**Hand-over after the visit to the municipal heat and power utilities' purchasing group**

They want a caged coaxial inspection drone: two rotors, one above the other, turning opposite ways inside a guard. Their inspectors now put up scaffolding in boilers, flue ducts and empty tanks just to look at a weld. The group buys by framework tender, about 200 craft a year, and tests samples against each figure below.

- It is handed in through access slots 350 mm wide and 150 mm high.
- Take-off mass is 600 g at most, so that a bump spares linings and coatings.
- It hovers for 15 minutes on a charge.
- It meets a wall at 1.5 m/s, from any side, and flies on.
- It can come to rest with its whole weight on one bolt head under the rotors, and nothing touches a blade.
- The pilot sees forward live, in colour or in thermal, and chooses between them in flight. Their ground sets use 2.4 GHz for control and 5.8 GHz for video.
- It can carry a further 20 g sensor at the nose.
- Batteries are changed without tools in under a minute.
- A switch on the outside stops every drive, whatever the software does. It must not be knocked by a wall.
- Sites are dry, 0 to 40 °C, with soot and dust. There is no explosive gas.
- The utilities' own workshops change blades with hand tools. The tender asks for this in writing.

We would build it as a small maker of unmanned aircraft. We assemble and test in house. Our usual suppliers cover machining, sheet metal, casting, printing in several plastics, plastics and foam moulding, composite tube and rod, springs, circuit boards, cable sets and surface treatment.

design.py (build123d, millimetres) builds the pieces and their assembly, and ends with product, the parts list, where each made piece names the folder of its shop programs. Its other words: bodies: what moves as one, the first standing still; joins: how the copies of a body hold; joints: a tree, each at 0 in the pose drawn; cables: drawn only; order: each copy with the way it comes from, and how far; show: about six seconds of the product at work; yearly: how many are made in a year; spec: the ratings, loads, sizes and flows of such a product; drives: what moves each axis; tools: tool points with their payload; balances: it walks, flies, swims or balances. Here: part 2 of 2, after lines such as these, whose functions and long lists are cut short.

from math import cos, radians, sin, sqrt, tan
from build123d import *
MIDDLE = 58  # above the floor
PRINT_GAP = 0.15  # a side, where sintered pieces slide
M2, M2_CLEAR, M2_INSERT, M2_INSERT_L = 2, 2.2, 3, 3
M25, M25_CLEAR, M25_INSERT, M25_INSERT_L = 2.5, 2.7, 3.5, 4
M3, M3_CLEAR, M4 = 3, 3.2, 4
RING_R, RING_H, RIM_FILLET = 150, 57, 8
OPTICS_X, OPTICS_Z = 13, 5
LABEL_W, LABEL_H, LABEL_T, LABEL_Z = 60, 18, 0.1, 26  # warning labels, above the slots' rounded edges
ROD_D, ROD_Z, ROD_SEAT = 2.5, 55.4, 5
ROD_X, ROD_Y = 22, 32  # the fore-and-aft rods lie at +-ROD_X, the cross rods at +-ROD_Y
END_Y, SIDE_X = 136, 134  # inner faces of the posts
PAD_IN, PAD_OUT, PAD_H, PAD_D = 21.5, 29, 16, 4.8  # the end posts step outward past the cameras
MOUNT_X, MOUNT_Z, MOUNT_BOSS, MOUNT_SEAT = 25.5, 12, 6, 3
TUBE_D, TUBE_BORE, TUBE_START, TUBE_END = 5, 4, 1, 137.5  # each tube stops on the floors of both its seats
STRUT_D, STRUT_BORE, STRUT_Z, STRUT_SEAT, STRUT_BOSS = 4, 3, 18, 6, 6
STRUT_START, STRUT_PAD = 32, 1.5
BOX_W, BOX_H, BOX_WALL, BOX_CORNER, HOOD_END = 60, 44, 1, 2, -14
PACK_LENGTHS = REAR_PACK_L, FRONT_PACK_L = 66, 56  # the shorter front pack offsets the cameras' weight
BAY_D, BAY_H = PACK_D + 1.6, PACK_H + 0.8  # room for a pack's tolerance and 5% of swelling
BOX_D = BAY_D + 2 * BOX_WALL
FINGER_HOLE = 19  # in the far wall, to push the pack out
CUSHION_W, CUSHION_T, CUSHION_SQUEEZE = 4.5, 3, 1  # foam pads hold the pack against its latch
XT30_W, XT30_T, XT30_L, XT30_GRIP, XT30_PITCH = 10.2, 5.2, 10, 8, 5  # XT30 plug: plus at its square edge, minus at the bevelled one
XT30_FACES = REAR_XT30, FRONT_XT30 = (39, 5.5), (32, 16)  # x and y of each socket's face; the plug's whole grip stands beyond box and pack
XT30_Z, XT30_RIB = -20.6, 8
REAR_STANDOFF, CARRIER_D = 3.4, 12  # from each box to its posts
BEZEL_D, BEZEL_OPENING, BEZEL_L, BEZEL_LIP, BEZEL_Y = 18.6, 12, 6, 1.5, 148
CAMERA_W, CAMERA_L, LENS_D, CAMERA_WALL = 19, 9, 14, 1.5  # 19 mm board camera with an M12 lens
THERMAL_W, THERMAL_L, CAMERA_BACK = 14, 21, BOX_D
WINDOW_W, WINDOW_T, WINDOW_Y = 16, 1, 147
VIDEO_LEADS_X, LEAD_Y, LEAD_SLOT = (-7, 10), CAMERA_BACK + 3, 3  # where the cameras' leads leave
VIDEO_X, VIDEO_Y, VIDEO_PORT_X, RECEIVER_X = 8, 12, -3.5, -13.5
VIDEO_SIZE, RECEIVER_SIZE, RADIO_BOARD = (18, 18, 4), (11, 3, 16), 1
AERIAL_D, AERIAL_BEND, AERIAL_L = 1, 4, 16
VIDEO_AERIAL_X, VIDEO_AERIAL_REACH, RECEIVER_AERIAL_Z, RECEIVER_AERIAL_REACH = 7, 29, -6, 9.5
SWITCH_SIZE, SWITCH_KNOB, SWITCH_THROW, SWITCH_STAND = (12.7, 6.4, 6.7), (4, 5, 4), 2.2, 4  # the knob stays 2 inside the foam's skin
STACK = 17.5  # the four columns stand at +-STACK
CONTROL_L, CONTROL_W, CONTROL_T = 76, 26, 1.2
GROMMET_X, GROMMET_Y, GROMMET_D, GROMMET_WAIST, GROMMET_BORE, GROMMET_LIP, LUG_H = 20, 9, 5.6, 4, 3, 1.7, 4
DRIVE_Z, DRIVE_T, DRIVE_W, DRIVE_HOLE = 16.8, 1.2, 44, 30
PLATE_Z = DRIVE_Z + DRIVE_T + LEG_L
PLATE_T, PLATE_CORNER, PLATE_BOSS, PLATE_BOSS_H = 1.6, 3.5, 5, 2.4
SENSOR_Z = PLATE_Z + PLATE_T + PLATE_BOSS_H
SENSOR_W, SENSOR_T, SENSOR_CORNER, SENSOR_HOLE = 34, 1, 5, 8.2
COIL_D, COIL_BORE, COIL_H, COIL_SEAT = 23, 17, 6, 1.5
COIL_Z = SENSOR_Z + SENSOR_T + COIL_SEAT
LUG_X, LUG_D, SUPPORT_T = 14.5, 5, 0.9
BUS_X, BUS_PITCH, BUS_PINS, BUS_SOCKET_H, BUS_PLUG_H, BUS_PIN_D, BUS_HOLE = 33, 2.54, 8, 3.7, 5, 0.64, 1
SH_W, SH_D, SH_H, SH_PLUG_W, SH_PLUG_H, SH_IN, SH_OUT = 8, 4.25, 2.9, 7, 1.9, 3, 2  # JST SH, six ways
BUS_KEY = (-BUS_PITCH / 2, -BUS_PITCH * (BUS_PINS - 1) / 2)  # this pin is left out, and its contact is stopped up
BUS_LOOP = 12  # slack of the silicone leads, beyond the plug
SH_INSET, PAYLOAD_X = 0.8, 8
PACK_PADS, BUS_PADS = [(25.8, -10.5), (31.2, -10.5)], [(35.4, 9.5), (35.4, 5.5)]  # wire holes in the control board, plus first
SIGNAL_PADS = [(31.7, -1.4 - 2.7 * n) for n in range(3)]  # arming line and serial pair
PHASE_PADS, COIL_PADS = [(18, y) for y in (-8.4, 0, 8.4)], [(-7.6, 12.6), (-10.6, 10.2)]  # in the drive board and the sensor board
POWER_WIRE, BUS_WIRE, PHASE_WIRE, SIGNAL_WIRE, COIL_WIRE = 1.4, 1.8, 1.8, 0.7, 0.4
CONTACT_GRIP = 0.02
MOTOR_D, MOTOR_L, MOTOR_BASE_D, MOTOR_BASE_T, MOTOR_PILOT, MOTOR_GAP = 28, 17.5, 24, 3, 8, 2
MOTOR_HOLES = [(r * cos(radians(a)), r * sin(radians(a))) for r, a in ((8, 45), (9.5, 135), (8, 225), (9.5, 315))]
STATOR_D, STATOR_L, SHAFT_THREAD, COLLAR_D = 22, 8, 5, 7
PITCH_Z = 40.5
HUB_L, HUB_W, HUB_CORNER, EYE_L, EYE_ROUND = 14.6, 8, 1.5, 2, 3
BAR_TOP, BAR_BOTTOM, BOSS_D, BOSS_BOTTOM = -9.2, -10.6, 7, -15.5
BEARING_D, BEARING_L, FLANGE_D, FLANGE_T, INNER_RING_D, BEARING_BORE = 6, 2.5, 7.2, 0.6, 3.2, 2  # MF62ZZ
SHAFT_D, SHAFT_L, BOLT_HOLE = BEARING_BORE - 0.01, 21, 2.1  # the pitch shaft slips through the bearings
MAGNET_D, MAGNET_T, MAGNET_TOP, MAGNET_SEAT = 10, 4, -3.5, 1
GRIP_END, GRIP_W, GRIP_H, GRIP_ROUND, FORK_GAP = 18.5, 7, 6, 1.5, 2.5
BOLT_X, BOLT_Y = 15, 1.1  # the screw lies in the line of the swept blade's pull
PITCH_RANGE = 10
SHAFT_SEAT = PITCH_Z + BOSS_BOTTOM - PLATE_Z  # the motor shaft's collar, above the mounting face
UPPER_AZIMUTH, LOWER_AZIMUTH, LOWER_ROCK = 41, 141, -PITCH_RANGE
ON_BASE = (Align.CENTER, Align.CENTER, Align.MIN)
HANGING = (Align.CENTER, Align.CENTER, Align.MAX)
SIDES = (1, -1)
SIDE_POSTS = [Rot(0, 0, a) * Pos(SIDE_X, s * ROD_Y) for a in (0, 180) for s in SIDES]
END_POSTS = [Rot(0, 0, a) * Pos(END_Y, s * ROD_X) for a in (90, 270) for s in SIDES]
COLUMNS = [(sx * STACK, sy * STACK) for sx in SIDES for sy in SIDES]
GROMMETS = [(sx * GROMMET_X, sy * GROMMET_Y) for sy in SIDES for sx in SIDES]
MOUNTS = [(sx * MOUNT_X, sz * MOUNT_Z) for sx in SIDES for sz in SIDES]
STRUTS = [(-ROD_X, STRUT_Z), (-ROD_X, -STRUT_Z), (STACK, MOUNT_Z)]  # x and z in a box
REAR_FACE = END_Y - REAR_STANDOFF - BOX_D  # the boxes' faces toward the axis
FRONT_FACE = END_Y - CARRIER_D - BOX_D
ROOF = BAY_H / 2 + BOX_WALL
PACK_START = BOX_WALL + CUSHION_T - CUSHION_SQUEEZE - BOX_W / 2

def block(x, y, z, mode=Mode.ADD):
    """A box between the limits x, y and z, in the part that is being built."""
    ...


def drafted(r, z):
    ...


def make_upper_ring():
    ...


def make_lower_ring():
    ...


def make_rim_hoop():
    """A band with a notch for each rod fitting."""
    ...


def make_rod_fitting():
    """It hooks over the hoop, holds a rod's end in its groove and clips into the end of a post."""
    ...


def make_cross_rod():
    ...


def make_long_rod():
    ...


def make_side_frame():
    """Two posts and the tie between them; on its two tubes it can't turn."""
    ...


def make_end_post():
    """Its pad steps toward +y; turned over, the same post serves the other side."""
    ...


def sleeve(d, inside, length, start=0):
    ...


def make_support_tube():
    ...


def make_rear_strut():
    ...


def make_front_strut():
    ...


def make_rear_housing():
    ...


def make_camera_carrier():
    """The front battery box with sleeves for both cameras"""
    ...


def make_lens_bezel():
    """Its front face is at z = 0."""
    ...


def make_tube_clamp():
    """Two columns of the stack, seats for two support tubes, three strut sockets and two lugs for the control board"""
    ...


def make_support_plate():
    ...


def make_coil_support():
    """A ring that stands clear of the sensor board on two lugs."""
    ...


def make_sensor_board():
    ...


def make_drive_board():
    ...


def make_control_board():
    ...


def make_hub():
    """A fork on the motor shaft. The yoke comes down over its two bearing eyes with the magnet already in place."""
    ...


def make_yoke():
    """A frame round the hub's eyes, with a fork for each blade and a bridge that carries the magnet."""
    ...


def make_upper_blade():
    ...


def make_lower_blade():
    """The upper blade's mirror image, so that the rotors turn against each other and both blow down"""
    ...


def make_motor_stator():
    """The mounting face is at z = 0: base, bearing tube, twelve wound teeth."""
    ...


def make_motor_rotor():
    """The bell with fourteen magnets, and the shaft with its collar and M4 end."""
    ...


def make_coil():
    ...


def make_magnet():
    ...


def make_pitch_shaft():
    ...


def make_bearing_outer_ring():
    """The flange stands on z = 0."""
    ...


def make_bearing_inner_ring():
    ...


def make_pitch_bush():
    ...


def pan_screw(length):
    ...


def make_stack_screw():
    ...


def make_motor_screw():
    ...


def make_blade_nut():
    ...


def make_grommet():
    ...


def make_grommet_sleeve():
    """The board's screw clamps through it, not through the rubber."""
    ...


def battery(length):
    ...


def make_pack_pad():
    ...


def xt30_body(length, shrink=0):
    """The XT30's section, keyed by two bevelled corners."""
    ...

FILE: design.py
def make_battery_socket():
    with BuildPart() as socket:
        add(xt30_body(XT30_L))
        add(xt30_body(XT30_L / 2, 0.6 + CONTACT_GRIP / 2), mode=Mode.SUBTRACT)
    return socket.part


def make_battery_plug():
    with BuildPart() as plug:
        add(xt30_body(XT30_L / 2, 0.6))
        with Locations((0, 0, -XT30_GRIP)):
            add(xt30_body(XT30_GRIP))
    return plug.part


def make_camera():
    """Its back is at z = 0."""
    length = BEZEL_Y - BEZEL_LIP - FRONT_FACE - CAMERA_BACK
    with BuildPart() as camera:
        Box(CAMERA_W, CAMERA_W, CAMERA_L, align=ON_BASE)
        fillet(camera.edges().filter_by(Axis.Z), 1.5)
        Cylinder(LENS_D / 2, length, align=ON_BASE)
        with Locations((0, 0, length)):
            Cone(2.5, BEZEL_OPENING / 2 - 0.5, 1.5, align=HANGING, mode=Mode.SUBTRACT)
        for s in SIDES:
            with Locations(Plane((0, s * CAMERA_W / 2, CAMERA_L / 2), z_dir=(0, s, 0))):
                Hole(M2 / 2, 3.5)
    return camera.part


def make_thermal_camera():
    with BuildPart() as camera:
        Box(THERMAL_W, THERMAL_W, THERMAL_L, align=ON_BASE)
        fillet(camera.edges().filter_by(Axis.Z), 1.2)
        with Locations((0, 0, THERMAL_L)):
            Cone(1, 3, 1.5, align=HANGING, mode=Mode.SUBTRACT)
    return camera.part


def make_window():
    with BuildPart() as window:
        with BuildSketch():
            RectangleRounded(WINDOW_W, WINDOW_W, 2)
        extrude(amount=WINDOW_T)
    return window.part


def make_warning_label():
    """It lies on the upper ring's drafted skin, on the +x side."""
    with BuildPart() as label:
        with BuildSketch(Plane.XZ):
            low, high = LABEL_Z, LABEL_Z + LABEL_H
            Polygon(drafted(RING_R, low), drafted(RING_R + LABEL_T, low), drafted(RING_R + LABEL_T, high), drafted(RING_R, high), align=None)
        revolve(axis=Axis.Z)
        block((0, RING_R + 1), (-LABEL_W / 2, LABEL_W / 2), (0, RING_H), Mode.INTERSECT)
    return label.part


def aerial(*corners):
    with BuildPart(mode=Mode.PRIVATE) as whip:
        with BuildLine() as path:
            FilletPolyline(*corners, radius=AERIAL_BEND)
        with BuildSketch(Plane(corners[0], z_dir=(0, 1, 0))):
            Circle(AERIAL_D / 2)
        sweep(path=path.line)
    return whip.part


def make_receiver():
    """A board under a shielding can, with an aerial that stands up in the foam's recess; its back is at y = 0."""
    (w, t, h), reach, z = RECEIVER_SIZE, RECEIVER_AERIAL_REACH, RECEIVER_AERIAL_Z
    with BuildPart() as module:
        block((-w / 2, w / 2), (0, RADIO_BOARD), (-h / 2, h / 2))
        block((0.5 - w / 2, w / 2 - 0.5), (RADIO_BOARD, t), (0.5 - h / 2, h / 2 - 0.5))
        add(aerial((0, t, z), (0, reach, z), (0, reach, z + AERIAL_L)))
    return module.part


def make_video_transmitter():
    """It lies in the rotor's wind, on z = 0; the can leaves room for the cameras' socket."""
    (w, d, t), x, reach = VIDEO_SIZE, VIDEO_AERIAL_X, VIDEO_AERIAL_REACH
    with BuildPart() as module:
        block((-w / 2, w / 2), (-d / 2, d / 2), (0, RADIO_BOARD))
        block((0.5 - w / 2, w / 2 - 0.5), (0.5 - d / 2, d / 2 - 6), (RADIO_BOARD, t))
        add(aerial((x, d / 2 - 6, t - 1), (x, reach, t - 1), (x - AERIAL_L, reach, t - 1)))
    return module.part


def make_arming_switch():
    """Its back is at y = 0. The knob slides sideways, so a bump on the wall doesn't move it."""
    behind = (Align.CENTER, Align.MIN, Align.CENTER)
    with BuildPart() as switch:
        Box(*SWITCH_SIZE, align=behind)
        with Locations((SWITCH_THROW / 2, SWITCH_SIZE[1])):
            Box(*SWITCH_KNOB, align=behind)
    return switch.part


def bus_pins():
    return [pin for pin in GridLocations(BUS_PITCH, BUS_PITCH, 2, BUS_PINS).local_locations if (pin.position - Vector(BUS_KEY)).length > BUS_PIN_D]


def make_bus_socket():
    """Two rows of eight contacts, entered through the board."""
    pins = bus_pins()
    with BuildPart() as socket:
        Box(2 * BUS_PITCH, BUS_PINS * BUS_PITCH, BUS_SOCKET_H, align=ON_BASE)
        with Locations(*pins):
            Cylinder((BUS_PIN_D - CONTACT_GRIP) / 2, BUS_SOCKET_H - 0.4, align=ON_BASE, mode=Mode.SUBTRACT)
    return socket.part


def make_bus_plug():
    pins = bus_pins()
    with BuildPart() as plug:
        Box(2 * BUS_PITCH, BUS_PINS * BUS_PITCH, BUS_PLUG_H, align=HANGING)
        with Locations(*pins):
            Cylinder(BUS_PIN_D / 2, DRIVE_T + BUS_SOCKET_H - 0.7, align=ON_BASE)
        chamfer(plug.edges().group_by(Axis.Z)[-1], 0.2)
    return plug.part


def make_signal_socket():
    """Its mouth is at y = 0 and faces +y."""
    with BuildPart() as socket:
        block((-SH_W / 2, SH_W / 2), (-SH_D, 0), (0, SH_H))
        with Locations((0, 0, SH_H / 2)):
            Box(SH_PLUG_W - CONTACT_GRIP, 2 * SH_IN, SH_PLUG_H - CONTACT_GRIP, mode=Mode.SUBTRACT)
    return socket.part


def make_signal_plug():
    with BuildPart() as plug:
        block((-SH_PLUG_W / 2, SH_PLUG_W / 2), (-SH_IN, 0), ((SH_H - SH_PLUG_H) / 2, (SH_H + SH_PLUG_H) / 2))
        block((-SH_W / 2, SH_W / 2), (0, SH_OUT), (0.2, SH_H - 0.1))
    return plug.part


# ---------------------------------------------------------------- places

CENTRE = Pos(0, 0, MIDDLE)
UNITS = [CENTRE, CENTRE * Rot(180, 0, 0)]  # the two drive units stand tail to tail
HALVES = [CENTRE, CENTRE * Rot(0, 0, 180)]  # rear and front
REAR, FRONT = HALVES[0] * Pos(0, REAR_FACE), HALVES[1] * Pos(0, FRONT_FACE)
BOXES = [REAR, FRONT]
MOUTH_SIDES = (1, -1)  # along each box's own x
VIDEO = FRONT * Pos(VIDEO_X, VIDEO_Y, ROOF)
HUBS = [unit * Pos(0, 0, PITCH_Z) * Rot(0, 0, a) for unit, a in zip(UNITS, (UPPER_AZIMUTH, -LOWER_AZIMUTH))]
YOKES = [HUBS[0], HUBS[1] * Rot(LOWER_ROCK, 0, 0)]
ENDS = [Rot(0, 0, 0), Rot(0, 0, 180)]
ALONG_X, ALONG_Y = Rot(0, 90, 0), Rot(-90, 0, 0)
SIGNAL_PORTS = [*[unit * Pos(0, SENSOR_W / 2 - SH_INSET, SENSOR_Z + SENSOR_T) for unit in UNITS],
                *[unit * Pos(0, DRIVE_W / 2 - SH_INSET, DRIVE_Z) * Rot(0, 180, 0) for unit in UNITS],
                *[half * Pos(-PAYLOAD_X, CONTROL_W / 2 - SH_INSET, CONTROL_T / 2) for half in HALVES],
                VIDEO * Pos(VIDEO_PORT_X, VIDEO_SIZE[1] / 2 - SH_INSET, RADIO_BOARD)]
XT30_PORTS = [box * Pos(s * x, y, XT30_Z) * end * Rot(0, -90, 0) for box, s, end, (x, y) in zip(BOXES, MOUTH_SIDES, ENDS, XT30_FACES)]  # both have plus toward the nose
MOUNT_FACES = [box * Pos(x, y, z) * ALONG_Y for box, y in zip(BOXES, (BOX_D + REAR_STANDOFF, BOX_D + CARRIER_D)) for x, z in MOUNTS]
LUG_FACES = [CENTRE * Pos(x, y, -CONTROL_T / 2 - GROMMET_LIP) for x, y in GROMMETS]

if __name__ == "__main__":
    hoop, fitting, cross_rod, long_rod, side_frame, end_post = make_rim_hoop(), make_rod_fitting(), make_cross_rod(), make_long_rod(), make_side_frame(), make_end_post()
    tube, rear_strut, front_strut, clamp = make_support_tube(), make_rear_strut(), make_front_strut(), make_tube_clamp()
    plate, support, sensor_board, drive_board = make_support_plate(), make_coil_support(), make_sensor_board(), make_drive_board()
    hub, yoke, upper_blade, lower_blade = make_hub(), make_yoke(), make_upper_blade(), make_lower_blade()
    stator, rotor, coil, magnet, shaft = make_motor_stator(), make_motor_rotor(), make_coil(), make_magnet(), make_pitch_shaft()
    outer_ring, inner_ring, bush, grommet = make_bearing_outer_ring(), make_bearing_inner_ring(), make_pitch_bush(), make_grommet()
    grommet_sleeve, pack_pad, warning_label = make_grommet_sleeve(), make_pack_pad(), make_warning_label()
    stack_screw, motor_screw, blade_nut = make_stack_screw(), make_motor_screw(), make_blade_nut()
    camera_screw, short_screw, board_screw, blade_screw = (pan_screw(length) for length in (4, 6, 8, 10))
    small_insert, stack_insert = sleeve(M2_INSERT, M2, M2_INSERT_L, -M2_INSERT_L), sleeve(M25_INSERT, M25, M25_INSERT_L, -M25_INSERT_L)
    battery_socket, battery_plug = make_battery_socket(), make_battery_plug()
    bus_socket, bus_plug, signal_socket, signal_plug = make_bus_socket(), make_bus_plug(), make_signal_socket(), make_signal_plug()
    camera_middle = FRONT * Pos(-OPTICS_X, CAMERA_BACK + CAMERA_L / 2, OPTICS_Z)
    assembly = Compound(children=[
        CENTRE * make_upper_ring(),  # Upper ring-1
        CENTRE * Rot(0, 180, 0) * make_lower_ring(),  # Lower ring-1
        *[half * warning_label for half in HALVES],  # Warning label
        *[unit * hoop for unit in UNITS],  # Rim hoop
        *[unit * place * fitting for unit in UNITS for place in SIDE_POSTS + END_POSTS],  # Rod fitting
        *[unit * Pos(0, s * ROD_Y, ROD_Z) * cross_rod for unit in UNITS for s in SIDES],  # Cross rod
        *[unit * Pos(s * ROD_X, 0, ROD_Z) * Rot(0, 0, 90) * long_rod for unit in UNITS for s in SIDES],  # Long rod
        *[half * Pos(SIDE_X, 0) * side_frame for half in HALVES],  # Side frame
        *[CENTRE * place * Rot(180 * (k % 2), 0, 0) * end_post for k, place in enumerate(END_POSTS)],  # End post
        *[half * Pos(TUBE_START, s * ROD_Y) * ALONG_X * tube for half in HALVES for s in SIDES],  # Support tube
        *[HALVES[0] * Pos(x, STRUT_START, z) * ALONG_Y * rear_strut for x, z in STRUTS],  # Rear strut
        *[HALVES[1] * Pos(x, STRUT_START, z) * ALONG_Y * front_strut for x, z in STRUTS],  # Front strut
        REAR * make_rear_housing(),  # Rear housing-1
        FRONT * make_camera_carrier(),  # Camera carrier-1
        *[face * small_insert for face in MOUNT_FACES + LUG_FACES],  # Small insert
        *[face * Pos(0, 0, MOUNT_SEAT) * short_screw for face in MOUNT_FACES],  # Post screw
        *[box * Pos(m * (BOX_WALL + (CUSHION_T - BOX_W) / 2), BOX_D / 2, s * (BAY_H + FINGER_HOLE) / 4) * pack_pad for box, m in zip(BOXES, MOUTH_SIDES) for s in SIDES],  # Pack pad
        REAR * Pos(PACK_START + REAR_PACK_L / 2, BOX_D / 2, -BAY_H / 2) * battery(REAR_PACK_L),  # Rear battery-1
        FRONT * Pos(-PACK_START - FRONT_PACK_L / 2, BOX_D / 2, -BAY_H / 2) * battery(FRONT_PACK_L),  # Front battery-1
        *[port * battery_socket for port in XT30_PORTS],  # Battery socket
        *[port * battery_plug for port in XT30_PORTS],  # Battery plug
        FRONT * Pos(-OPTICS_X, CAMERA_BACK, OPTICS_Z) * ALONG_Y * make_camera(),  # Camera-1
        *[camera_middle * Rot(a, 0, 0) * Pos(0, 0, CAMERA_W / 2 + PRINT_GAP + CAMERA_WALL) * camera_screw for a in (0, 180)],  # Camera screw
        CENTRE * Pos(OPTICS_X, -BEZEL_Y, OPTICS_Z) * ALONG_Y * make_lens_bezel(),  # Lens bezel-1
        FRONT * Pos(OPTICS_X, CAMERA_BACK, OPTICS_Z) * ALONG_Y * make_thermal_camera(),  # Thermal camera-1
        CENTRE * Pos(-OPTICS_X, -WINDOW_Y, OPTICS_Z) * ALONG_Y * make_window(),  # Window-1
        VIDEO * make_video_transmitter(),  # Video transmitter-1
        REAR * Pos(RECEIVER_X, BOX_D) * make_receiver(),  # Receiver-1
        REAR * Pos(0, BOX_D + SWITCH_STAND) * make_arming_switch(),  # Arming switch-1
        *[half * clamp for half in HALVES],  # Tube clamp
        *[unit * Pos(x, y, DRIVE_Z) * stack_insert for unit in UNITS for x, y in COLUMNS],  # Stack insert
        CENTRE * Pos(0, 0, -CONTROL_T / 2) * make_control_board(),  # Control board-1
        *[CENTRE * Pos(x, y) * grommet for x, y in GROMMETS],  # Grommet
        *[face * grommet_sleeve for face in LUG_FACES],  # Grommet sleeve
        *[CENTRE * Pos(x, y, CONTROL_T / 2 + GROMMET_LIP) * board_screw for x, y in GROMMETS],  # Board screw
        *[unit * Pos(0, 0, DRIVE_Z) * drive_board for unit in UNITS],  # Drive board
        *[unit * Pos(BUS_X, 0, DRIVE_Z + DRIVE_T) * bus_socket for unit in UNITS],  # Bus socket
        *[unit * Pos(BUS_X, 0, DRIVE_Z) * bus_plug for unit in UNITS],  # Bus plug
        *[port * signal_socket for port in SIGNAL_PORTS],  # Signal socket
        *[port * signal_plug for port in SIGNAL_PORTS],  # Signal plug
        *[unit * Pos(0, 0, PLATE_Z) * plate for unit in UNITS],  # Support plate
        *[unit * Pos(x, y, PLATE_Z + PLATE_T) * stack_screw for unit in UNITS for x, y in COLUMNS],  # Stack screw
        *[unit * Pos(0, 0, PLATE_Z) * stator for unit in UNITS],  # Motor stator
        *[unit * Pos(0, 0, PLATE_Z) * rotor for unit in UNITS],  # Motor rotor
        *[unit * Pos(x, y, PLATE_Z + PLATE_T) * motor_screw for unit in UNITS for x, y in MOTOR_HOLES],  # Motor screw
        *[unit * Pos(0, 0, SENSOR_Z) * sensor_board for unit in UNITS],  # Sensor board
        *[unit * Pos(0, 0, SENSOR_Z + SENSOR_T) * support for unit in UNITS],  # Coil support
        *[unit * Pos(s * LUG_X, 0, COIL_Z) * short_screw for unit in UNITS for s in SIDES],  # Coil screw
        *[unit * Pos(0, 0, COIL_Z) * coil for unit in UNITS],  # Coil
        *[place * hub for place in HUBS],  # Hub
        *[place * end * Pos(HUB_L / 2, 0) * ALONG_X * outer_ring for place in HUBS for end in ENDS],  # Bearing outer ring
        *[place * end * Pos(HUB_L / 2, 0) * ALONG_X * inner_ring for place in YOKES for end in ENDS],  # Bearing inner ring
        *[place * end * Pos(HUB_L / 2 + FLANGE_T, 0) * ALONG_X * bush for place in YOKES for end in ENDS],  # Pitch bush
        *[place * Pos(-SHAFT_L / 2, 0) * ALONG_X * shaft for place in YOKES],  # Pitch shaft
        *[place * yoke for place in YOKES],  # Yoke
        *[place * Pos(0, 0, MAGNET_TOP - MAGNET_T) * magnet for place in YOKES],  # Magnet
        *[YOKES[0] * end * upper_blade for end in ENDS],  # Upper blade
        *[YOKES[1] * Rot(180, 0, 0) * end * lower_blade for end in ENDS],  # Lower blade
        *[place * end * Pos(BOLT_X, BOLT_Y, GRIP_H / 2) * blade_screw for place in YOKES for end in ENDS],  # Blade screw
        *[place * end * Pos(BOLT_X, BOLT_Y, -GRIP_H / 2) * Rot(180, 0, 0) * blade_nut for place in YOKES for end in ENDS],  # Blade nut
    ])


# ---------------------------------------------------------------- product

def at(place, x=0, y=0, z=0):
    return [round(v, 3) for v in (place * Pos(x, y, z)).position]


def toward(place, x, y, z):
    return [round(v, 4) for v in ((place * Pos(x, y, z)).position - place.position).normalized()]


def copies(name, *numbers):
    return [f"{name}-{n}" for n in numbers]


def share(name, k, each):
    """The copies that belong to unit k, if each unit has so many."""
    return copies(name, *range(k * each + 1, (k + 1) * each + 1))


def put(names, place=None, way=None, travel=20):
    step = {"put": names if isinstance(names, list) else [names]}
    return step | {"from": toward(place, *way), "travel": travel} if way else step


def group(name, *steps):
    return {"group": name, "steps": list(steps)}


def cable(d, colour, *stations):
    """Each station: a place, a point in it and the cable's heading there."""
    return {"d": d, "finish": colour, "through": [["frame", at(place, *point), toward(place, *heading)] for place, point, heading in stations]}


UP, DOWN, OUT, IN, RIGHT, LEFT = (0, 0, 1), (0, 0, -1), (0, 1, 0), (0, -1, 0), (1, 0, 0), (-1, 0, 0)
POLES = ("red plastic", "black plastic")
WAYS = [n - 2.5 for n in range(6)]  # across a signal plug
LEVELS = ("upper", "lower")
HOUSINGS, PACKS = ("Rear housing-1", "Camera carrier-1"), ("Rear battery-1", "Front battery-1")


def pack_cables(k):
    """The pack's own lead to its plug, and the pair from the socket through the lower strut to the control board."""
    box, half, m, (face, middle), cables = BOXES[k], HALVES[k], MOUTH_SIDES[k], XT30_FACES[k], []
    tail, away, back = face + XT30_GRIP, (m, 0, 0), (-m, 0, 0)
    for s, colour, (px, py) in zip(SIDES, POLES, PACK_PADS):
        y, beside = middle - s * m * XT30_PITCH / 2, s * 0.73  # both leads of a pole end on one contact
        cables.append(cable(POWER_WIRE, colour, (box, (m * (PACK_START + PACK_LENGTHS[k]), BOX_D / 2 - m * beside, -6), away), (box, (m * (tail + 7), y, -14), DOWN), (box, (m * tail, y, XT30_Z), back)))
        along = [(box, (x, middle + 1.5 - beside, -STRUT_Z), back) for x in (8, 5 - ROD_X)] if m > 0 else [(box, (beside + 6 - ROD_X, 10 - beside, XT30_Z), (-0.6, -1, 0))]
        cables.append(cable(POWER_WIRE, colour, (box, (m * (face - XT30_L), y, XT30_Z), back), *along, (box, (beside - ROD_X, STRUT_PAD, -STRUT_Z), IN),
                            (half, (beside - ROD_X, STRUT_START - STRUT_PAD, -STRUT_Z), IN), (half, (1.5 - px, 19.5, -10.5), (-0.3, -1, 0.7)), (half, (-px, -py, -CONTROL_T / 2), UP)))
    return cables


def unit_cables(k):
    unit, face = UNITS[k], CONTROL_T / 2
    plug, cables = DRIVE_Z - BUS_PLUG_H / 2, []
    # The bus leads lie in slack loops: the plug can be drawn and mated, and the control board floats on its grommets.
    for n, (colour, (x, y)) in enumerate(zip(POLES, BUS_PADS)):
        far, pin = BUS_X + BUS_PITCH + BUS_LOOP + 4 * (1 - n), (3 - 2 * n) * BUS_PITCH
        cables.append(cable(BUS_WIRE, colour, (unit, (x, -y, face), UP), (unit, (x + 6, -y, face + 6), RIGHT), (unit, (far, (pin - y) / 2, plug - 4), (0, 1, 0.6)), (unit, (BUS_X + BUS_PITCH, pin, plug), LEFT)))
    for n, (x, y) in enumerate(SIGNAL_PADS):
        cables.append(cable(SIGNAL_WIRE, "white plastic", (unit, (x, y, face), UP), (unit, (x - 4, y, face + 5), LEFT), (unit, (BUS_X - BUS_LOOP, y, plug - 4.5), UP),
                            (unit, (BUS_X - BUS_PITCH, -(n + 0.5) * BUS_PITCH, plug), RIGHT)))
    for x, y in PHASE_PADS:  # the leads slant straight down to the board, and only their stripped ends are bent into its holes
        root, pad = Vector(x, y).normalized() * MOTOR_BASE_D / 2 + Vector(0, 0, PLATE_Z - MOTOR_BASE_T / 2), Vector(x, y, DRIVE_Z + DRIVE_T)
        cables.append(cable(PHASE_WIRE, "black plastic", *[(unit, end, pad - root) for end in (root, pad)]))
    for x, y in COIL_PADS:
        root = Vector(x, y).normalized() * COIL_D / 2
        cables.append(cable(COIL_WIRE, "copper", (unit, (root.X, root.Y, COIL_Z + 1.5), (x, y, 0)), (unit, (x, y, SENSOR_Z + SENSOR_T), DOWN)))
    for x in WAYS:
        cables.append(cable(SIGNAL_WIRE, "black plastic", (SIGNAL_PORTS[k], (x, SH_OUT, SH_H / 2), OUT), (unit, (x, DRIVE_W / 2 + 8, PLATE_Z - 1), DOWN), (SIGNAL_PORTS[k + 2], (-x, SH_OUT, SH_H / 2), IN)))
    return cables


def strut_lead(k, n):
    """Way n of a control board's plug, as far as the box's end of the upper strut; and its place in the bundle."""
    dx, dz = (0.85 * f(radians(180 - 60 * n)) for f in (cos, sin))
    return [(SIGNAL_PORTS[4 + k], (WAYS[n], SH_OUT, SH_H / 2), OUT), (HALVES[k], (WAYS[n] - PAYLOAD_X - 1, 21, 9), (-0.3, 0.3, 1)), (HALVES[k], (dx - STACK, 25.5 + dx, 15 + dz), (-1, 0.6, 0.6)),
            (HALVES[k], (dx - ROD_X, STRUT_START - STRUT_PAD, STRUT_Z + dz), OUT), (BOXES[k], (dx - ROD_X, 2 * STRUT_PAD, STRUT_Z + dz), OUT)], dx, dz


def payload_cables():
    cables, video_side = [], (0.5 - VIDEO_SIZE[0] / 2)
    for n in range(6):  # to the rear: four ways for the receiver, two for the arming switch
        start, dx, dz = strut_lead(0, n)
        start.append((REAR, (HOOD_END - 2.5 + dx, BOX_D - BOX_WALL, STRUT_Z + 0.5 + dz), OUT))
        if n < 4:
            end = [(REAR, (RECEIVER_X + n - 3, BOX_D + 5, STRUT_Z - 3.5), DOWN), (REAR, (RECEIVER_X + n - 3, BOX_D + 2, RECEIVER_SIZE[2] / 2 - 0.5), DOWN)]
        else:
            x = 4 * (n - 5)
            end = [(REAR, (HOOD_END + 3, BOX_D + 6, STRUT_Z + dz), RIGHT), (REAR, (x, BOX_D + 1, 5), DOWN), (REAR, (x, BOX_D + SWITCH_STAND, 0), OUT)]
        cables.append(cable(SIGNAL_WIRE, "black plastic", *start, *end))
    for n in range(4):  # to the front: 5 V, earth, the choice of camera and the channel's serial line
        cables.append(cable(SIGNAL_WIRE, "black plastic", *strut_lead(1, n)[0], (VIDEO, (video_side, -2 - n, VIDEO_SIZE[2] - 1.5), RIGHT)))
    for k, (x, high) in enumerate(zip(VIDEO_LEADS_X, (CAMERA_W / 2, THERMAL_W / 2))):  # supply and video of each camera
        for n, colour in enumerate((*POLES, "yellow plastic")):
            d = (n - 1) * 0.75
            cables.append(cable(SIGNAL_WIRE, colour, *[(FRONT, (x + d, LEAD_Y, OPTICS_Z + high + rise), UP) for rise in (0, 1.7)], (SIGNAL_PORTS[6], (WAYS[3 * k + n], SH_OUT, SH_H / 2), IN)))
    return cables


def head_steps(k):
    n, hub_at, yoke_at, blade_name = k + 1, HUBS[k], YOKES[k], ("Upper blade", "Lower blade")[k]
    ends = ((1, RIGHT), (2, LEFT))
    bearings = [put([f"Bearing outer ring-{2 * k + e}", f"Bearing inner ring-{2 * k + e}"], hub_at, way, 6) for e, way in ends]
    return group(f"{LEVELS[k]} head", put(f"Hub-{n}"), *bearings,
                 group(f"{LEVELS[k]} yoke with magnet", put(f"Yoke-{n}"), put(f"Magnet-{n}", yoke_at, DOWN, 8)), put(f"@{LEVELS[k]} yoke with magnet", hub_at, UP, 16),
                 put(f"Pitch shaft-{n}", yoke_at, RIGHT, 32), *[put(f"Pitch bush-{2 * k + e}", yoke_at, way, 14) for e, way in ends],
                 *[put(f"{blade_name}-{e}", yoke_at, way, 12) for e, way in ends], put(share("Blade screw", k, 2), yoke_at, UP, 12), put(share("Blade nut", k, 2), yoke_at, DOWN, 8))


def drive_steps(k):
    """The motor's leads are soldered on the bench, from the drive board's open underside; the whole unit comes off by its plug and four screws."""
    n, unit, level = k + 1, UNITS[k], LEVELS[k]
    return [
        group(f"{level} drive unit", put([f"Motor stator-{n}", f"Motor rotor-{n}"]), put(f"Support plate-{n}", unit, UP), put(share("Motor screw", k, 4), unit, UP),
              group(f"{level} sensor board", put(f"Sensor board-{n}"), put(f"Signal socket-{n}", unit, UP)), put(f"@{level} sensor board", unit, UP),
              put(f"Coil support-{n}", unit, UP), put(share("Coil screw", k, 2), unit, UP), put(f"Coil-{n}", unit, UP),
              group(f"{level} drive board", put(f"Drive board-{n}"), put(f"Bus socket-{n}", unit, UP), put(f"Signal socket-{n + 2}", unit, DOWN)), put(f"@{level} drive board", unit, DOWN),
              put(copies("Signal plug", n, n + 2), unit, OUT, 8)),
        put(f"@{level} drive unit", unit, UP, 30), put(share("Stack screw", k, 4), unit, UP),
        {"put": [f"Bus plug-{n}"], "path": [[5 * v for v in toward(unit, *DOWN)], [10 * v for v in toward(unit, *RIGHT)]]}]


def clamp_steps(k):
    return group(f"clamp {k + 1}", put(f"Tube clamp-{k + 1}"), put(copies("Stack insert", 1 + k, 3 + k) + copies("Small insert", 9 + 2 * k, 10 + 2 * k), CENTRE, UP, 40),
                 put(copies("Stack insert", 6 - k, 8 - k), CENTRE, DOWN))


def housing_steps(k, *fittings):
    box, name = BOXES[k], ("rear housing", "camera carrier")[k]
    return [put(copies(("Rear strut", "Front strut")[k], 1, 2, 3), box, OUT, 10),
            group(name, put(HOUSINGS[k]), put(share("Small insert", k, 4), box, OUT), put(share("Pack pad", k, 2), CENTRE, RIGHT, 65), put(f"Battery socket-{k + 1}", CENTRE, RIGHT, 15), *fittings,
                  put(share("End post", k, 2), box, OUT), put(share("Post screw", k, 4), box, OUT)),
            put(f"@{name}", box, OUT, 20)]


def guard_steps(k):
    unit, name = UNITS[k], f"{LEVELS[k]} guard"
    fittings = [put(share("Rod fitting", k, 8)[n:n + 2], unit * (SIDE_POSTS + END_POSTS)[n], RIGHT, 6) for n in range(0, 8, 2)]
    return [group(name, put(f"Rim hoop-{k + 1}"), *fittings, put(share("Cross rod", k, 2), unit, UP), put(share("Long rod", k, 2), unit, UP)), put(f"@{name}", unit, UP, 25)]


def made(folder, material, finish, **more):
    return {"folder": folder, "material": material, "finish": finish, **more}


def bought(name, material, finish, grams, **more):
    return {"bought": name, "material": material, "finish": finish, "grams": grams, **more}


def thread(d, pitch, start, end, male=False):
    return {"male": male, "d": d, "pitch": pitch, "from": list(start), "to": list(end)}


FOAM, NYLON, CARBON = "#1c1c1b plastic", "#242526 plastic", "#55565a plastic"
MOTOR = "brushless outrunner propeller motor 2208, 900 rpm/V, 11.1 V 80 W, 12 A peak, 4 mm shaft with left-hand M4"
BEARING = "flanged ball bearing MF62ZZ 2x6x2.5, stainless, clearance MC5"
POSTS = copies("Side frame", 1, 1, 2, 2) + copies("End post", 1, 2, 3, 4)
FITTING_POSTS = [range(8), (1, 0, 3, 2, 7, 6, 5, 4)]  # the lower guard is turned over
FITTING_RODS = [*[("Cross rod", n) for n in (1, 2, 2, 1)], *[("Long rod", n) for n in (2, 1, 1, 2)]]
SPIN_SPEED = 7000 * 6

product = {
    "name": "Coaxial ring inspection drone",
    "yearly": 200,
    "pieces": {
        "Upper ring": made("upper_ring", "foam", FOAM),
        "Lower ring": made("lower_ring", "foam", FOAM),
        "Rim hoop": made("rim_hoop", "phenolic laminate", NYLON),
        "Rod fitting": made("rod_fitting", "PA12", NYLON),
        "Side frame": made("side_frame", "PA12", NYLON),
        "End post": made("end_post", "PA12", NYLON),
        "Rear housing": made("rear_housing", "PA12", "#2e3032 plastic"),
        "Camera carrier": made("camera_carrier", "PA12", NYLON),
        "Lens bezel": made("lens_bezel", "aluminium 6061-T6", "#34373a anodised aluminium"),
        "Tube clamp": made("tube_clamp", "PA12", NYLON),
        "Support plate": made("support_plate", "aluminium 6061-T6", "#2b2c30 anodised aluminium", threads=[thread(M2, 0.4, (s * LUG_X, 0, PLATE_T + PLATE_BOSS_H), (s * LUG_X, 0, 0)) for s in SIDES]),
        "Coil support": made("coil_support", "PA12", "grey plastic"),
        "Hub": made("hub", "aluminium 7075-T6", "aluminium", threads=[thread(M4, 0.7, (0, 0, BOSS_BOTTOM), (0, 0, BAR_TOP))]),  # left-hand, so that the drive tightens it
        "Yoke": made("yoke", "aluminium 7075-T6", "aluminium"),
        "Upper blade": made("upper_blade", "PA6-GF30", CARBON),
        "Lower blade": made("lower_blade", "PA6-GF30", CARBON),
        "Sensor board": made("sensor_board", "FR4", "#3f7a48 plastic"),
        "Drive board": made("drive_board", "FR4", "#1f9a25 plastic"),
        "Control board": made("control_board", "FR4", "#1f9a25 plastic"),
        # The drone's weight on one crossing bends a guard by 2.6 at most, of the 4.5 to the lower blades at full pitch.
        "Cross rod": bought(f"pultruded carbon fibre rod 2.5, {2 * (SIDE_X + ROD_SEAT)} long", "carbon fibre", NYLON, 2.1),
        "Long rod": bought(f"pultruded carbon fibre rod 2.5, {2 * (END_Y + ROD_SEAT)} long", "carbon fibre", NYLON, 2.1),
        "Support tube": bought(f"woven carbon fibre tube 5 x 4, {TUBE_END - TUBE_START:g} long", "carbon fibre", CARBON, 1.5),
        "Rear strut": bought(f"woven carbon fibre tube 4 x 3, {REAR_FACE - STRUT_PAD - STRUT_START:g} long", "carbon fibre", CARBON, 0.62),
        "Front strut": bought(f"woven carbon fibre tube 4 x 3, {FRONT_FACE - STRUT_PAD - STRUT_START:g} long", "carbon fibre", CARBON, 0.55),
        "Motor stator": bought(MOTOR, "steel", "copper", 19, threads=[thread(M3, 0.5, (x, y, 0), (x, y, -MOTOR_BASE_T)) for x, y in MOTOR_HOLES]),
        "Motor rotor": bought(MOTOR, "steel", "blackened steel", 14, threads=[thread(M4, 0.7, (0, 0, SHAFT_SEAT + SHAFT_THREAD), (0, 0, SHAFT_SEAT), male=True)]),  # left-hand
        "Coil": bought("self-bonded air-core actuator coil 23 x 17 x 6, 220 turns, 4.7 ohm, 1.5 A peak", "copper", "copper", 6.4),
        "Magnet": bought("neodymium disc magnet N48 10 x 4, diametrically magnetised, with flats at the poles", "neodymium", "#7fb2bd paint", 2.3),
        "Bearing outer ring": bought(BEARING, "stainless steel", "stainless steel", 0.28),
        "Bearing inner ring": bought(BEARING, "stainless steel", "stainless steel", 0.09),
        "Pitch bush": bought("precision spacer sleeve 3 x 2 x 2.5, stainless", "stainless steel", "stainless steel", 0.08),
        "Pitch shaft": bought(f"ground shaft for miniature bearings {SHAFT_D:g} x {SHAFT_L}, non-magnetic stainless", "stainless steel", "stainless steel", 0.52),
        "Blade screw": {"bought": "ISO7045 M2x10", "finish": "stainless steel"},
        "Blade nut": {"bought": "ISO10511 M2", "finish": "stainless steel"},
        "Coil screw": {"bought": "ISO7045 M2x6", "finish": "stainless steel"},
        "Post screw": {"bought": "ISO7045 M2x6"},
        "Board screw": {"bought": "ISO7045 M2x8"},
        "Camera screw": {"bought": "ISO7045 M2x4"},
        "Motor screw": {"bought": "ISO7380 M3x5"},
        "Stack screw": {"bought": "ISO4762 M2.5x12", "finish": "stainless steel"},
        "Small insert": {"bought": "INSERT M2x3"},
        "Stack insert": {"bought": "INSERT M2.5x4"},
        "Grommet": bought("silicone damping grommet, 3 bore, for a 4 hole", "silicone", "blue rubber", 0.08),
        "Grommet sleeve": bought("brass spacer 3 x 2.2 x 4.6", "brass", "brass", 0.13),
        "Pack pad": bought("self-adhesive soft polyurethane foam tape 3 thick", "foam", "black rubber", 0.05),
        "Warning label": bought(f"self-adhesive vinyl label {LABEL_W} x {LABEL_H} for polypropylene, printed 'Rotating blades: keep fingers out until they stand still'", "plastic", "yellow plastic", 0.15),
        **{f"{end} battery": bought(f"lithium polymer battery pack 3S 11.1 V {mah} mAh 25C with 15 A fuse, and a protection circuit with its own balancer and thermistor", "plastic", "#1d2022 plastic", grams)
           for end, mah, grams in (("Rear", 1000, 75), ("Front", 850, 65))},
        "Battery socket": bought("XT30 connector, male, 15 A", "PA6", "yellow plastic", 0.9),
        "Battery plug": bought("XT30 connector, female, 15 A", "PA6", "yellow plastic", 0.9),
        "Bus socket": bought("bottom-entry socket 2 x 8 with a keying plug, 2.54 pitch, 4 A a contact", "plastic", "grey plastic", 0.7),
        "Bus plug": bought("keyed pin header 2 x 8, one pin left out, with leads at its sides, 2.54 pitch, 4 A a contact", "plastic", "black plastic", 1),
        "Signal socket": bought("JST SH socket SM06B-SRSS-TB, 1 A", "plastic", "white plastic", 0.1),
        "Signal plug": bought("JST SH plug SHR-06V-S, 1 A", "plastic", "white plastic", 0.06),
        "Camera": bought("colour camera module 19 x 19 with M12 lens, 5 V 0.6 W", "plastic", "#101112 plastic", 8,
                         threads=[thread(M2, 0.4, (0, s * CAMERA_W / 2, CAMERA_L / 2), (0, s * (CAMERA_W / 2 - 3.5), CAMERA_L / 2)) for s in SIDES]),
        "Thermal camera": bought("thermal camera module 160 x 120 with video output, 5 V 0.5 W", "plastic", "black plastic", 6),
        "Window": bought("infrared window 16 x 16 x 1, coated silicon", "silicon", "#3a3d3e plastic", 0.6),
        "Video transmitter": bought("video transmitter module 5.8 GHz, circuit board with two switched inputs, 5 V 1.5 W", "plastic", "aluminium", 3),
        "Receiver": bought("radio receiver 2.4 GHz, 5 V 0.3 W", "plastic", "black plastic", 1),
        "Arming switch": bought("slide switch 30 V 2 A", "plastic", "red plastic", 1.2),
    },
    "bodies": {
        "frame": ["Tube clamp-1"],
        **{f"{level} hub": [f"Motor rotor-{k + 1}", f"Hub-{k + 1}", *share("Bearing outer ring", k, 2)] for k, level in enumerate(LEVELS)},
        **{f"{level} yoke": [f"Yoke-{k + 1}", f"Magnet-{k + 1}", f"Pitch shaft-{k + 1}", *copies(f"{level.title()} blade", 1, 2),
                             *[c for name in ("Bearing inner ring", "Pitch bush", "Blade screw", "Blade nut") for c in share(name, k, 2)]] for k, level in enumerate(LEVELS)},
    },
    # Glue is thread locker between hub and motor shaft, and retaining compound outside the bearings and the bushes; the bushes are held lightly against the inner rings
    # while it cures. The pitch shaft stays dry, shut in by the blades' roots. All screws without a lock nut get thread locker.
    "joins": [
        # The foam halves are not joined: their grooves grip the posts, and the two guards shut them in.
        *[[fitting_name, POSTS[n], "snap"] for k in (0, 1) for fitting_name, n in zip(share("Rod fitting", k, 8), FITTING_POSTS[k])],
        *[[fitting_name, other, "glue"] for k in (0, 1) for fitting_name, (rod, n) in zip(share("Rod fitting", k, 8), FITTING_RODS) for other in (f"Rim hoop-{k + 1}", f"{rod}-{2 * k + n}")],
        *[[f"Support tube-{t}", other, "glue"] for t, clamp, frame in ((1, 1, 1), (2, 2, 1), (3, 2, 2), (4, 1, 2)) for other in (f"Tube clamp-{clamp}", f"Side frame-{frame}")],
        *[[strut, other, "glue"] for k, name in enumerate(("Rear strut", "Front strut")) for strut in copies(name, 1, 2, 3) for other in (f"Tube clamp-{k + 1}", HOUSINGS[k])],
        *[[insert, HOUSINGS[k], "press"] for k in (0, 1) for insert in share("Small insert", k, 4)],
        *[[insert, f"Tube clamp-{k + 1}", "press"] for k in (0, 1) for insert in copies("Stack insert", 1 + k, 3 + k, 6 - k, 8 - k) + copies("Small insert", 9 + 2 * k, 10 + 2 * k)],
        *[[name, "Camera carrier-1", "glue"] for name in ("Thermal camera-1", "Window-1", "Video transmitter-1")],
        *[[name, "Rear housing-1", "glue"] for name in ("Receiver-1", "Arming switch-1")],
        ["Lens bezel-1", "Camera-1", "glue"],
        *[[label, "Upper ring-1", "glue"] for label in copies("Warning label", 1, 2)],
        *[[f"Signal socket-{n + 1}", board, "solder"] for n, board in enumerate(copies("Sensor board", 1, 2) + copies("Drive board", 1, 2) + copies("Control board", 1, 1) + ["Video transmitter-1"])],
        *[[f"Signal plug-{n}", f"Signal socket-{n}", "press"] for n in range(1, len(SIGNAL_PORTS) + 1)],
        *[join for k, n in ((0, 1), (1, 2)) for join in (
            [PACKS[k], HOUSINGS[k], "snap"], *[[pad, HOUSINGS[k], "glue"] for pad in share("Pack pad", k, 2)], [f"Battery socket-{n}", HOUSINGS[k], "glue"], [f"Battery plug-{n}", f"Battery socket-{n}", "press"],
            [f"Bus socket-{n}", f"Drive board-{n}", "solder"], [f"Bus plug-{n}", f"Bus socket-{n}", "press"], [f"Coil-{n}", f"Coil support-{n}", "glue"],
            [f"Magnet-{n}", f"Yoke-{n}", "glue"], [f"Hub-{n}", f"Motor rotor-{n}", "glue"],
            *[[ring, f"Hub-{n}", "glue"] for ring in share("Bearing outer ring", k, 2)], *[[bush, f"Yoke-{n}", "glue"] for bush in share("Pitch bush", k, 2)])],
    ],
    "joints": [joint for k, (level, rock) in enumerate(zip(LEVELS, (0, LOWER_ROCK))) for joint in (
        {"name": f"{level} spin", "type": "hinge", "on": "frame", "moves": f"{level} hub", "at": at(HUBS[k]), "axis": [0, 0, 1]},
        {"name": f"{level} pitch", "type": "hinge", "on": f"{level} hub", "moves": f"{level} yoke", "at": at(HUBS[k]), "axis": toward(HUBS[k], *RIGHT),
         "range": [-PITCH_RANGE - rock, PITCH_RANGE - rock]})],
    # The motors give 0.0106 N m an ampere: hover takes 0.042 at about 5,200 rpm, and 7,000 rpm lift 1.7 times the weight.
    # The coils give 0.0054 N m an ampere, and draw 1.45 A when hot on a low pack. That rocks a yoke once a turn by 9 degrees or more in hover, and by 5 or more at 7,000 rpm.
    # The hub moment is then 0.5 N m at most: 80 MPa in the motor's shaft, and 41 N on each pitch bearing, whose static rating is 99.
    "drives": [drive for k, level in enumerate(LEVELS) for drive in (
        {"joint": f"{level} spin", "by": [f"Motor stator-{k + 1}", f"Motor rotor-{k + 1}"], "rated": 0.07, "peak": 0.12, "speed": SPIN_SPEED},
        {"joint": f"{level} pitch", "by": [f"Coil-{k + 1}", f"Magnet-{k + 1}"], "with": f"{level} spin", "rated": 0.0043, "peak": 0.0078, "speed": round(SPIN_SPEED * radians(PITCH_RANGE), -2)})],
    "tools": [{"on": "Camera carrier-1", "at": [0, -BEZEL_Y, MIDDLE + OPTICS_Z], "payload_kg": 0.02}],  # a further sensor, beside the built-in cameras
    "balances": True,
    # Pack rail, 11.1 V, 6 A in hover and 24 A peak: two fused packs, each by its XT30 plug and a 20 AWG pair in a lower strut to an ideal diode of its own on the control board,
    #   so that neither charges the other and an empty bay's pins are dead; from there by an 18 AWG silicone pair and the bus plug to each drive board. The bridges never brake into the rail.
    # 5 V, 1 A: step-down converter on the control board; by the rear plug and upper strut to the receiver, by the front ones to the video transmitter, which feeds both cameras by their plug.
    #   The front lead also carries the line by which the pilot chooses the camera. Both plugs have 5 V and earth on the same pins, so swapped leads do no harm.
    # 3.3 V, 0.1 A: a regulator behind the 5 V on the control board and a step-down converter on each drive board, for processors, gyroscope, barometer and Hall sensors.
    # Spin motors, 12 A peak: six-transistor bridge on each drive board, three phase wires. It commutates from the phases' back-EMF, and a shunt trips it at 12 A in each PWM cycle.
    # Pitch coils, 1.5 A peak, and the Hall sensors: H-bridge and inputs on each drive board, six-way lead to the sensor board, two coil wires.
    #   The sensors' difference gives the azimuth, free of rock and coil field where it passes zero; their sum, less the coil's known share, gives the rock.
    # Stop: the arming switch, outside in the rear panel, on its own pair in the upper rear strut, feeds the gate drivers and the H-bridges' reference by the bus plugs' signal leads.
    "cables": [*pack_cables(0), *pack_cables(1), *unit_cables(0), *unit_cables(1), *payload_cables()],
    "order": [
        put("Control board-1"), put(copies("Signal socket", 5, 6), CENTRE, UP), put(copies("Grommet", 1, 2, 3, 4), CENTRE, UP), put(copies("Grommet sleeve", 1, 2, 3, 4), CENTRE, UP),
        clamp_steps(0), put("@clamp 1", CENTRE, OUT, 30), clamp_steps(1), put("@clamp 2", CENTRE, IN, 30),
        put(copies("Board screw", 1, 2, 3, 4), CENTRE, UP), put("Signal plug-5", CENTRE, OUT, 8), put("Signal plug-6", CENTRE, IN, 8),
        *drive_steps(0), *drive_steps(1),
        put(copies("Support tube", 1, 2), CENTRE, RIGHT, 30), put(copies("Support tube", 3, 4), CENTRE, LEFT, 30), put("Side frame-1", CENTRE, RIGHT), put("Side frame-2", CENTRE, LEFT),
        *housing_steps(0, put(["Receiver-1", "Arming switch-1"], REAR, OUT)),
        *housing_steps(1, put(["Camera-1", "Thermal camera-1"], FRONT, OUT, 30), put("Camera screw-1", FRONT, UP), put("Camera screw-2", FRONT, DOWN), put("Window-1", FRONT, OUT),
                       group("video transmitter", put("Video transmitter-1"), put("Signal socket-7", FRONT, UP)), put("@video transmitter", FRONT, UP), put("Signal plug-7", FRONT, OUT, 8)),
        put("Lower ring-1", CENTRE, DOWN, 70), put("Upper ring-1", CENTRE, UP, 70), put("Lens bezel-1", FRONT, OUT),
        put("Warning label-1", CENTRE, RIGHT), put("Warning label-2", CENTRE, LEFT),
        head_steps(0), put("@upper head", CENTRE, UP, 40), head_steps(1), put("@lower head", CENTRE, DOWN, 40),
        *guard_steps(0), *guard_steps(1),
        # Each pack's plug follows on its lead, outside the bay.
        put(list(PACKS), CENTRE, RIGHT, 150), put(copies("Battery plug", 1, 2), CENTRE, RIGHT, 10),
    ],
    "show": [
        {"move": {"upper pitch": PITCH_RANGE, "lower pitch": 2 * PITCH_RANGE}, "seconds": 0.6},
        {"move": {"upper pitch": 0, "lower pitch": PITCH_RANGE, "upper spin": -360, "lower spin": 360}, "seconds": 1.4},
        *[{"move": {"upper spin": -540 - 180 * k, "lower spin": 540 + 180 * k, "upper pitch": PITCH_RANGE * (-1) ** k, "lower pitch": PITCH_RANGE * (1 - (-1) ** k)},
           "seconds": 0.4, "steady": True} for k in range(8)],
        {"move": {"upper spin": -2160, "lower spin": 2160, "upper pitch": 0, "lower pitch": 0}, "seconds": 1},
    ],
    "spec": {"size": [2 * RING_R, 2 * RING_R, 2 * MIDDLE], "grams": 450,
             "volts": 11.1, "watts": 65, "run_hours": 0.25,  # in hover
             "loads": [*[{"on": f"Hub-{k + 1}", "newtons": 5, "way": [0, 0, 1], "at": at(place)} for k, place in enumerate(HUBS)],  # full thrust
                       # A wall, met at 1.5 m/s, gives 80 N, which the foam hands on to two posts.
                       *[{"on": POSTS[n], "newtons": 40, "way": toward((SIDE_POSTS + END_POSTS)[n], *LEFT), "at": at(CENTRE * (SIDE_POSTS + END_POSTS)[n], PAD_D)} for n in (0, 1, 6, 7)]]},
}
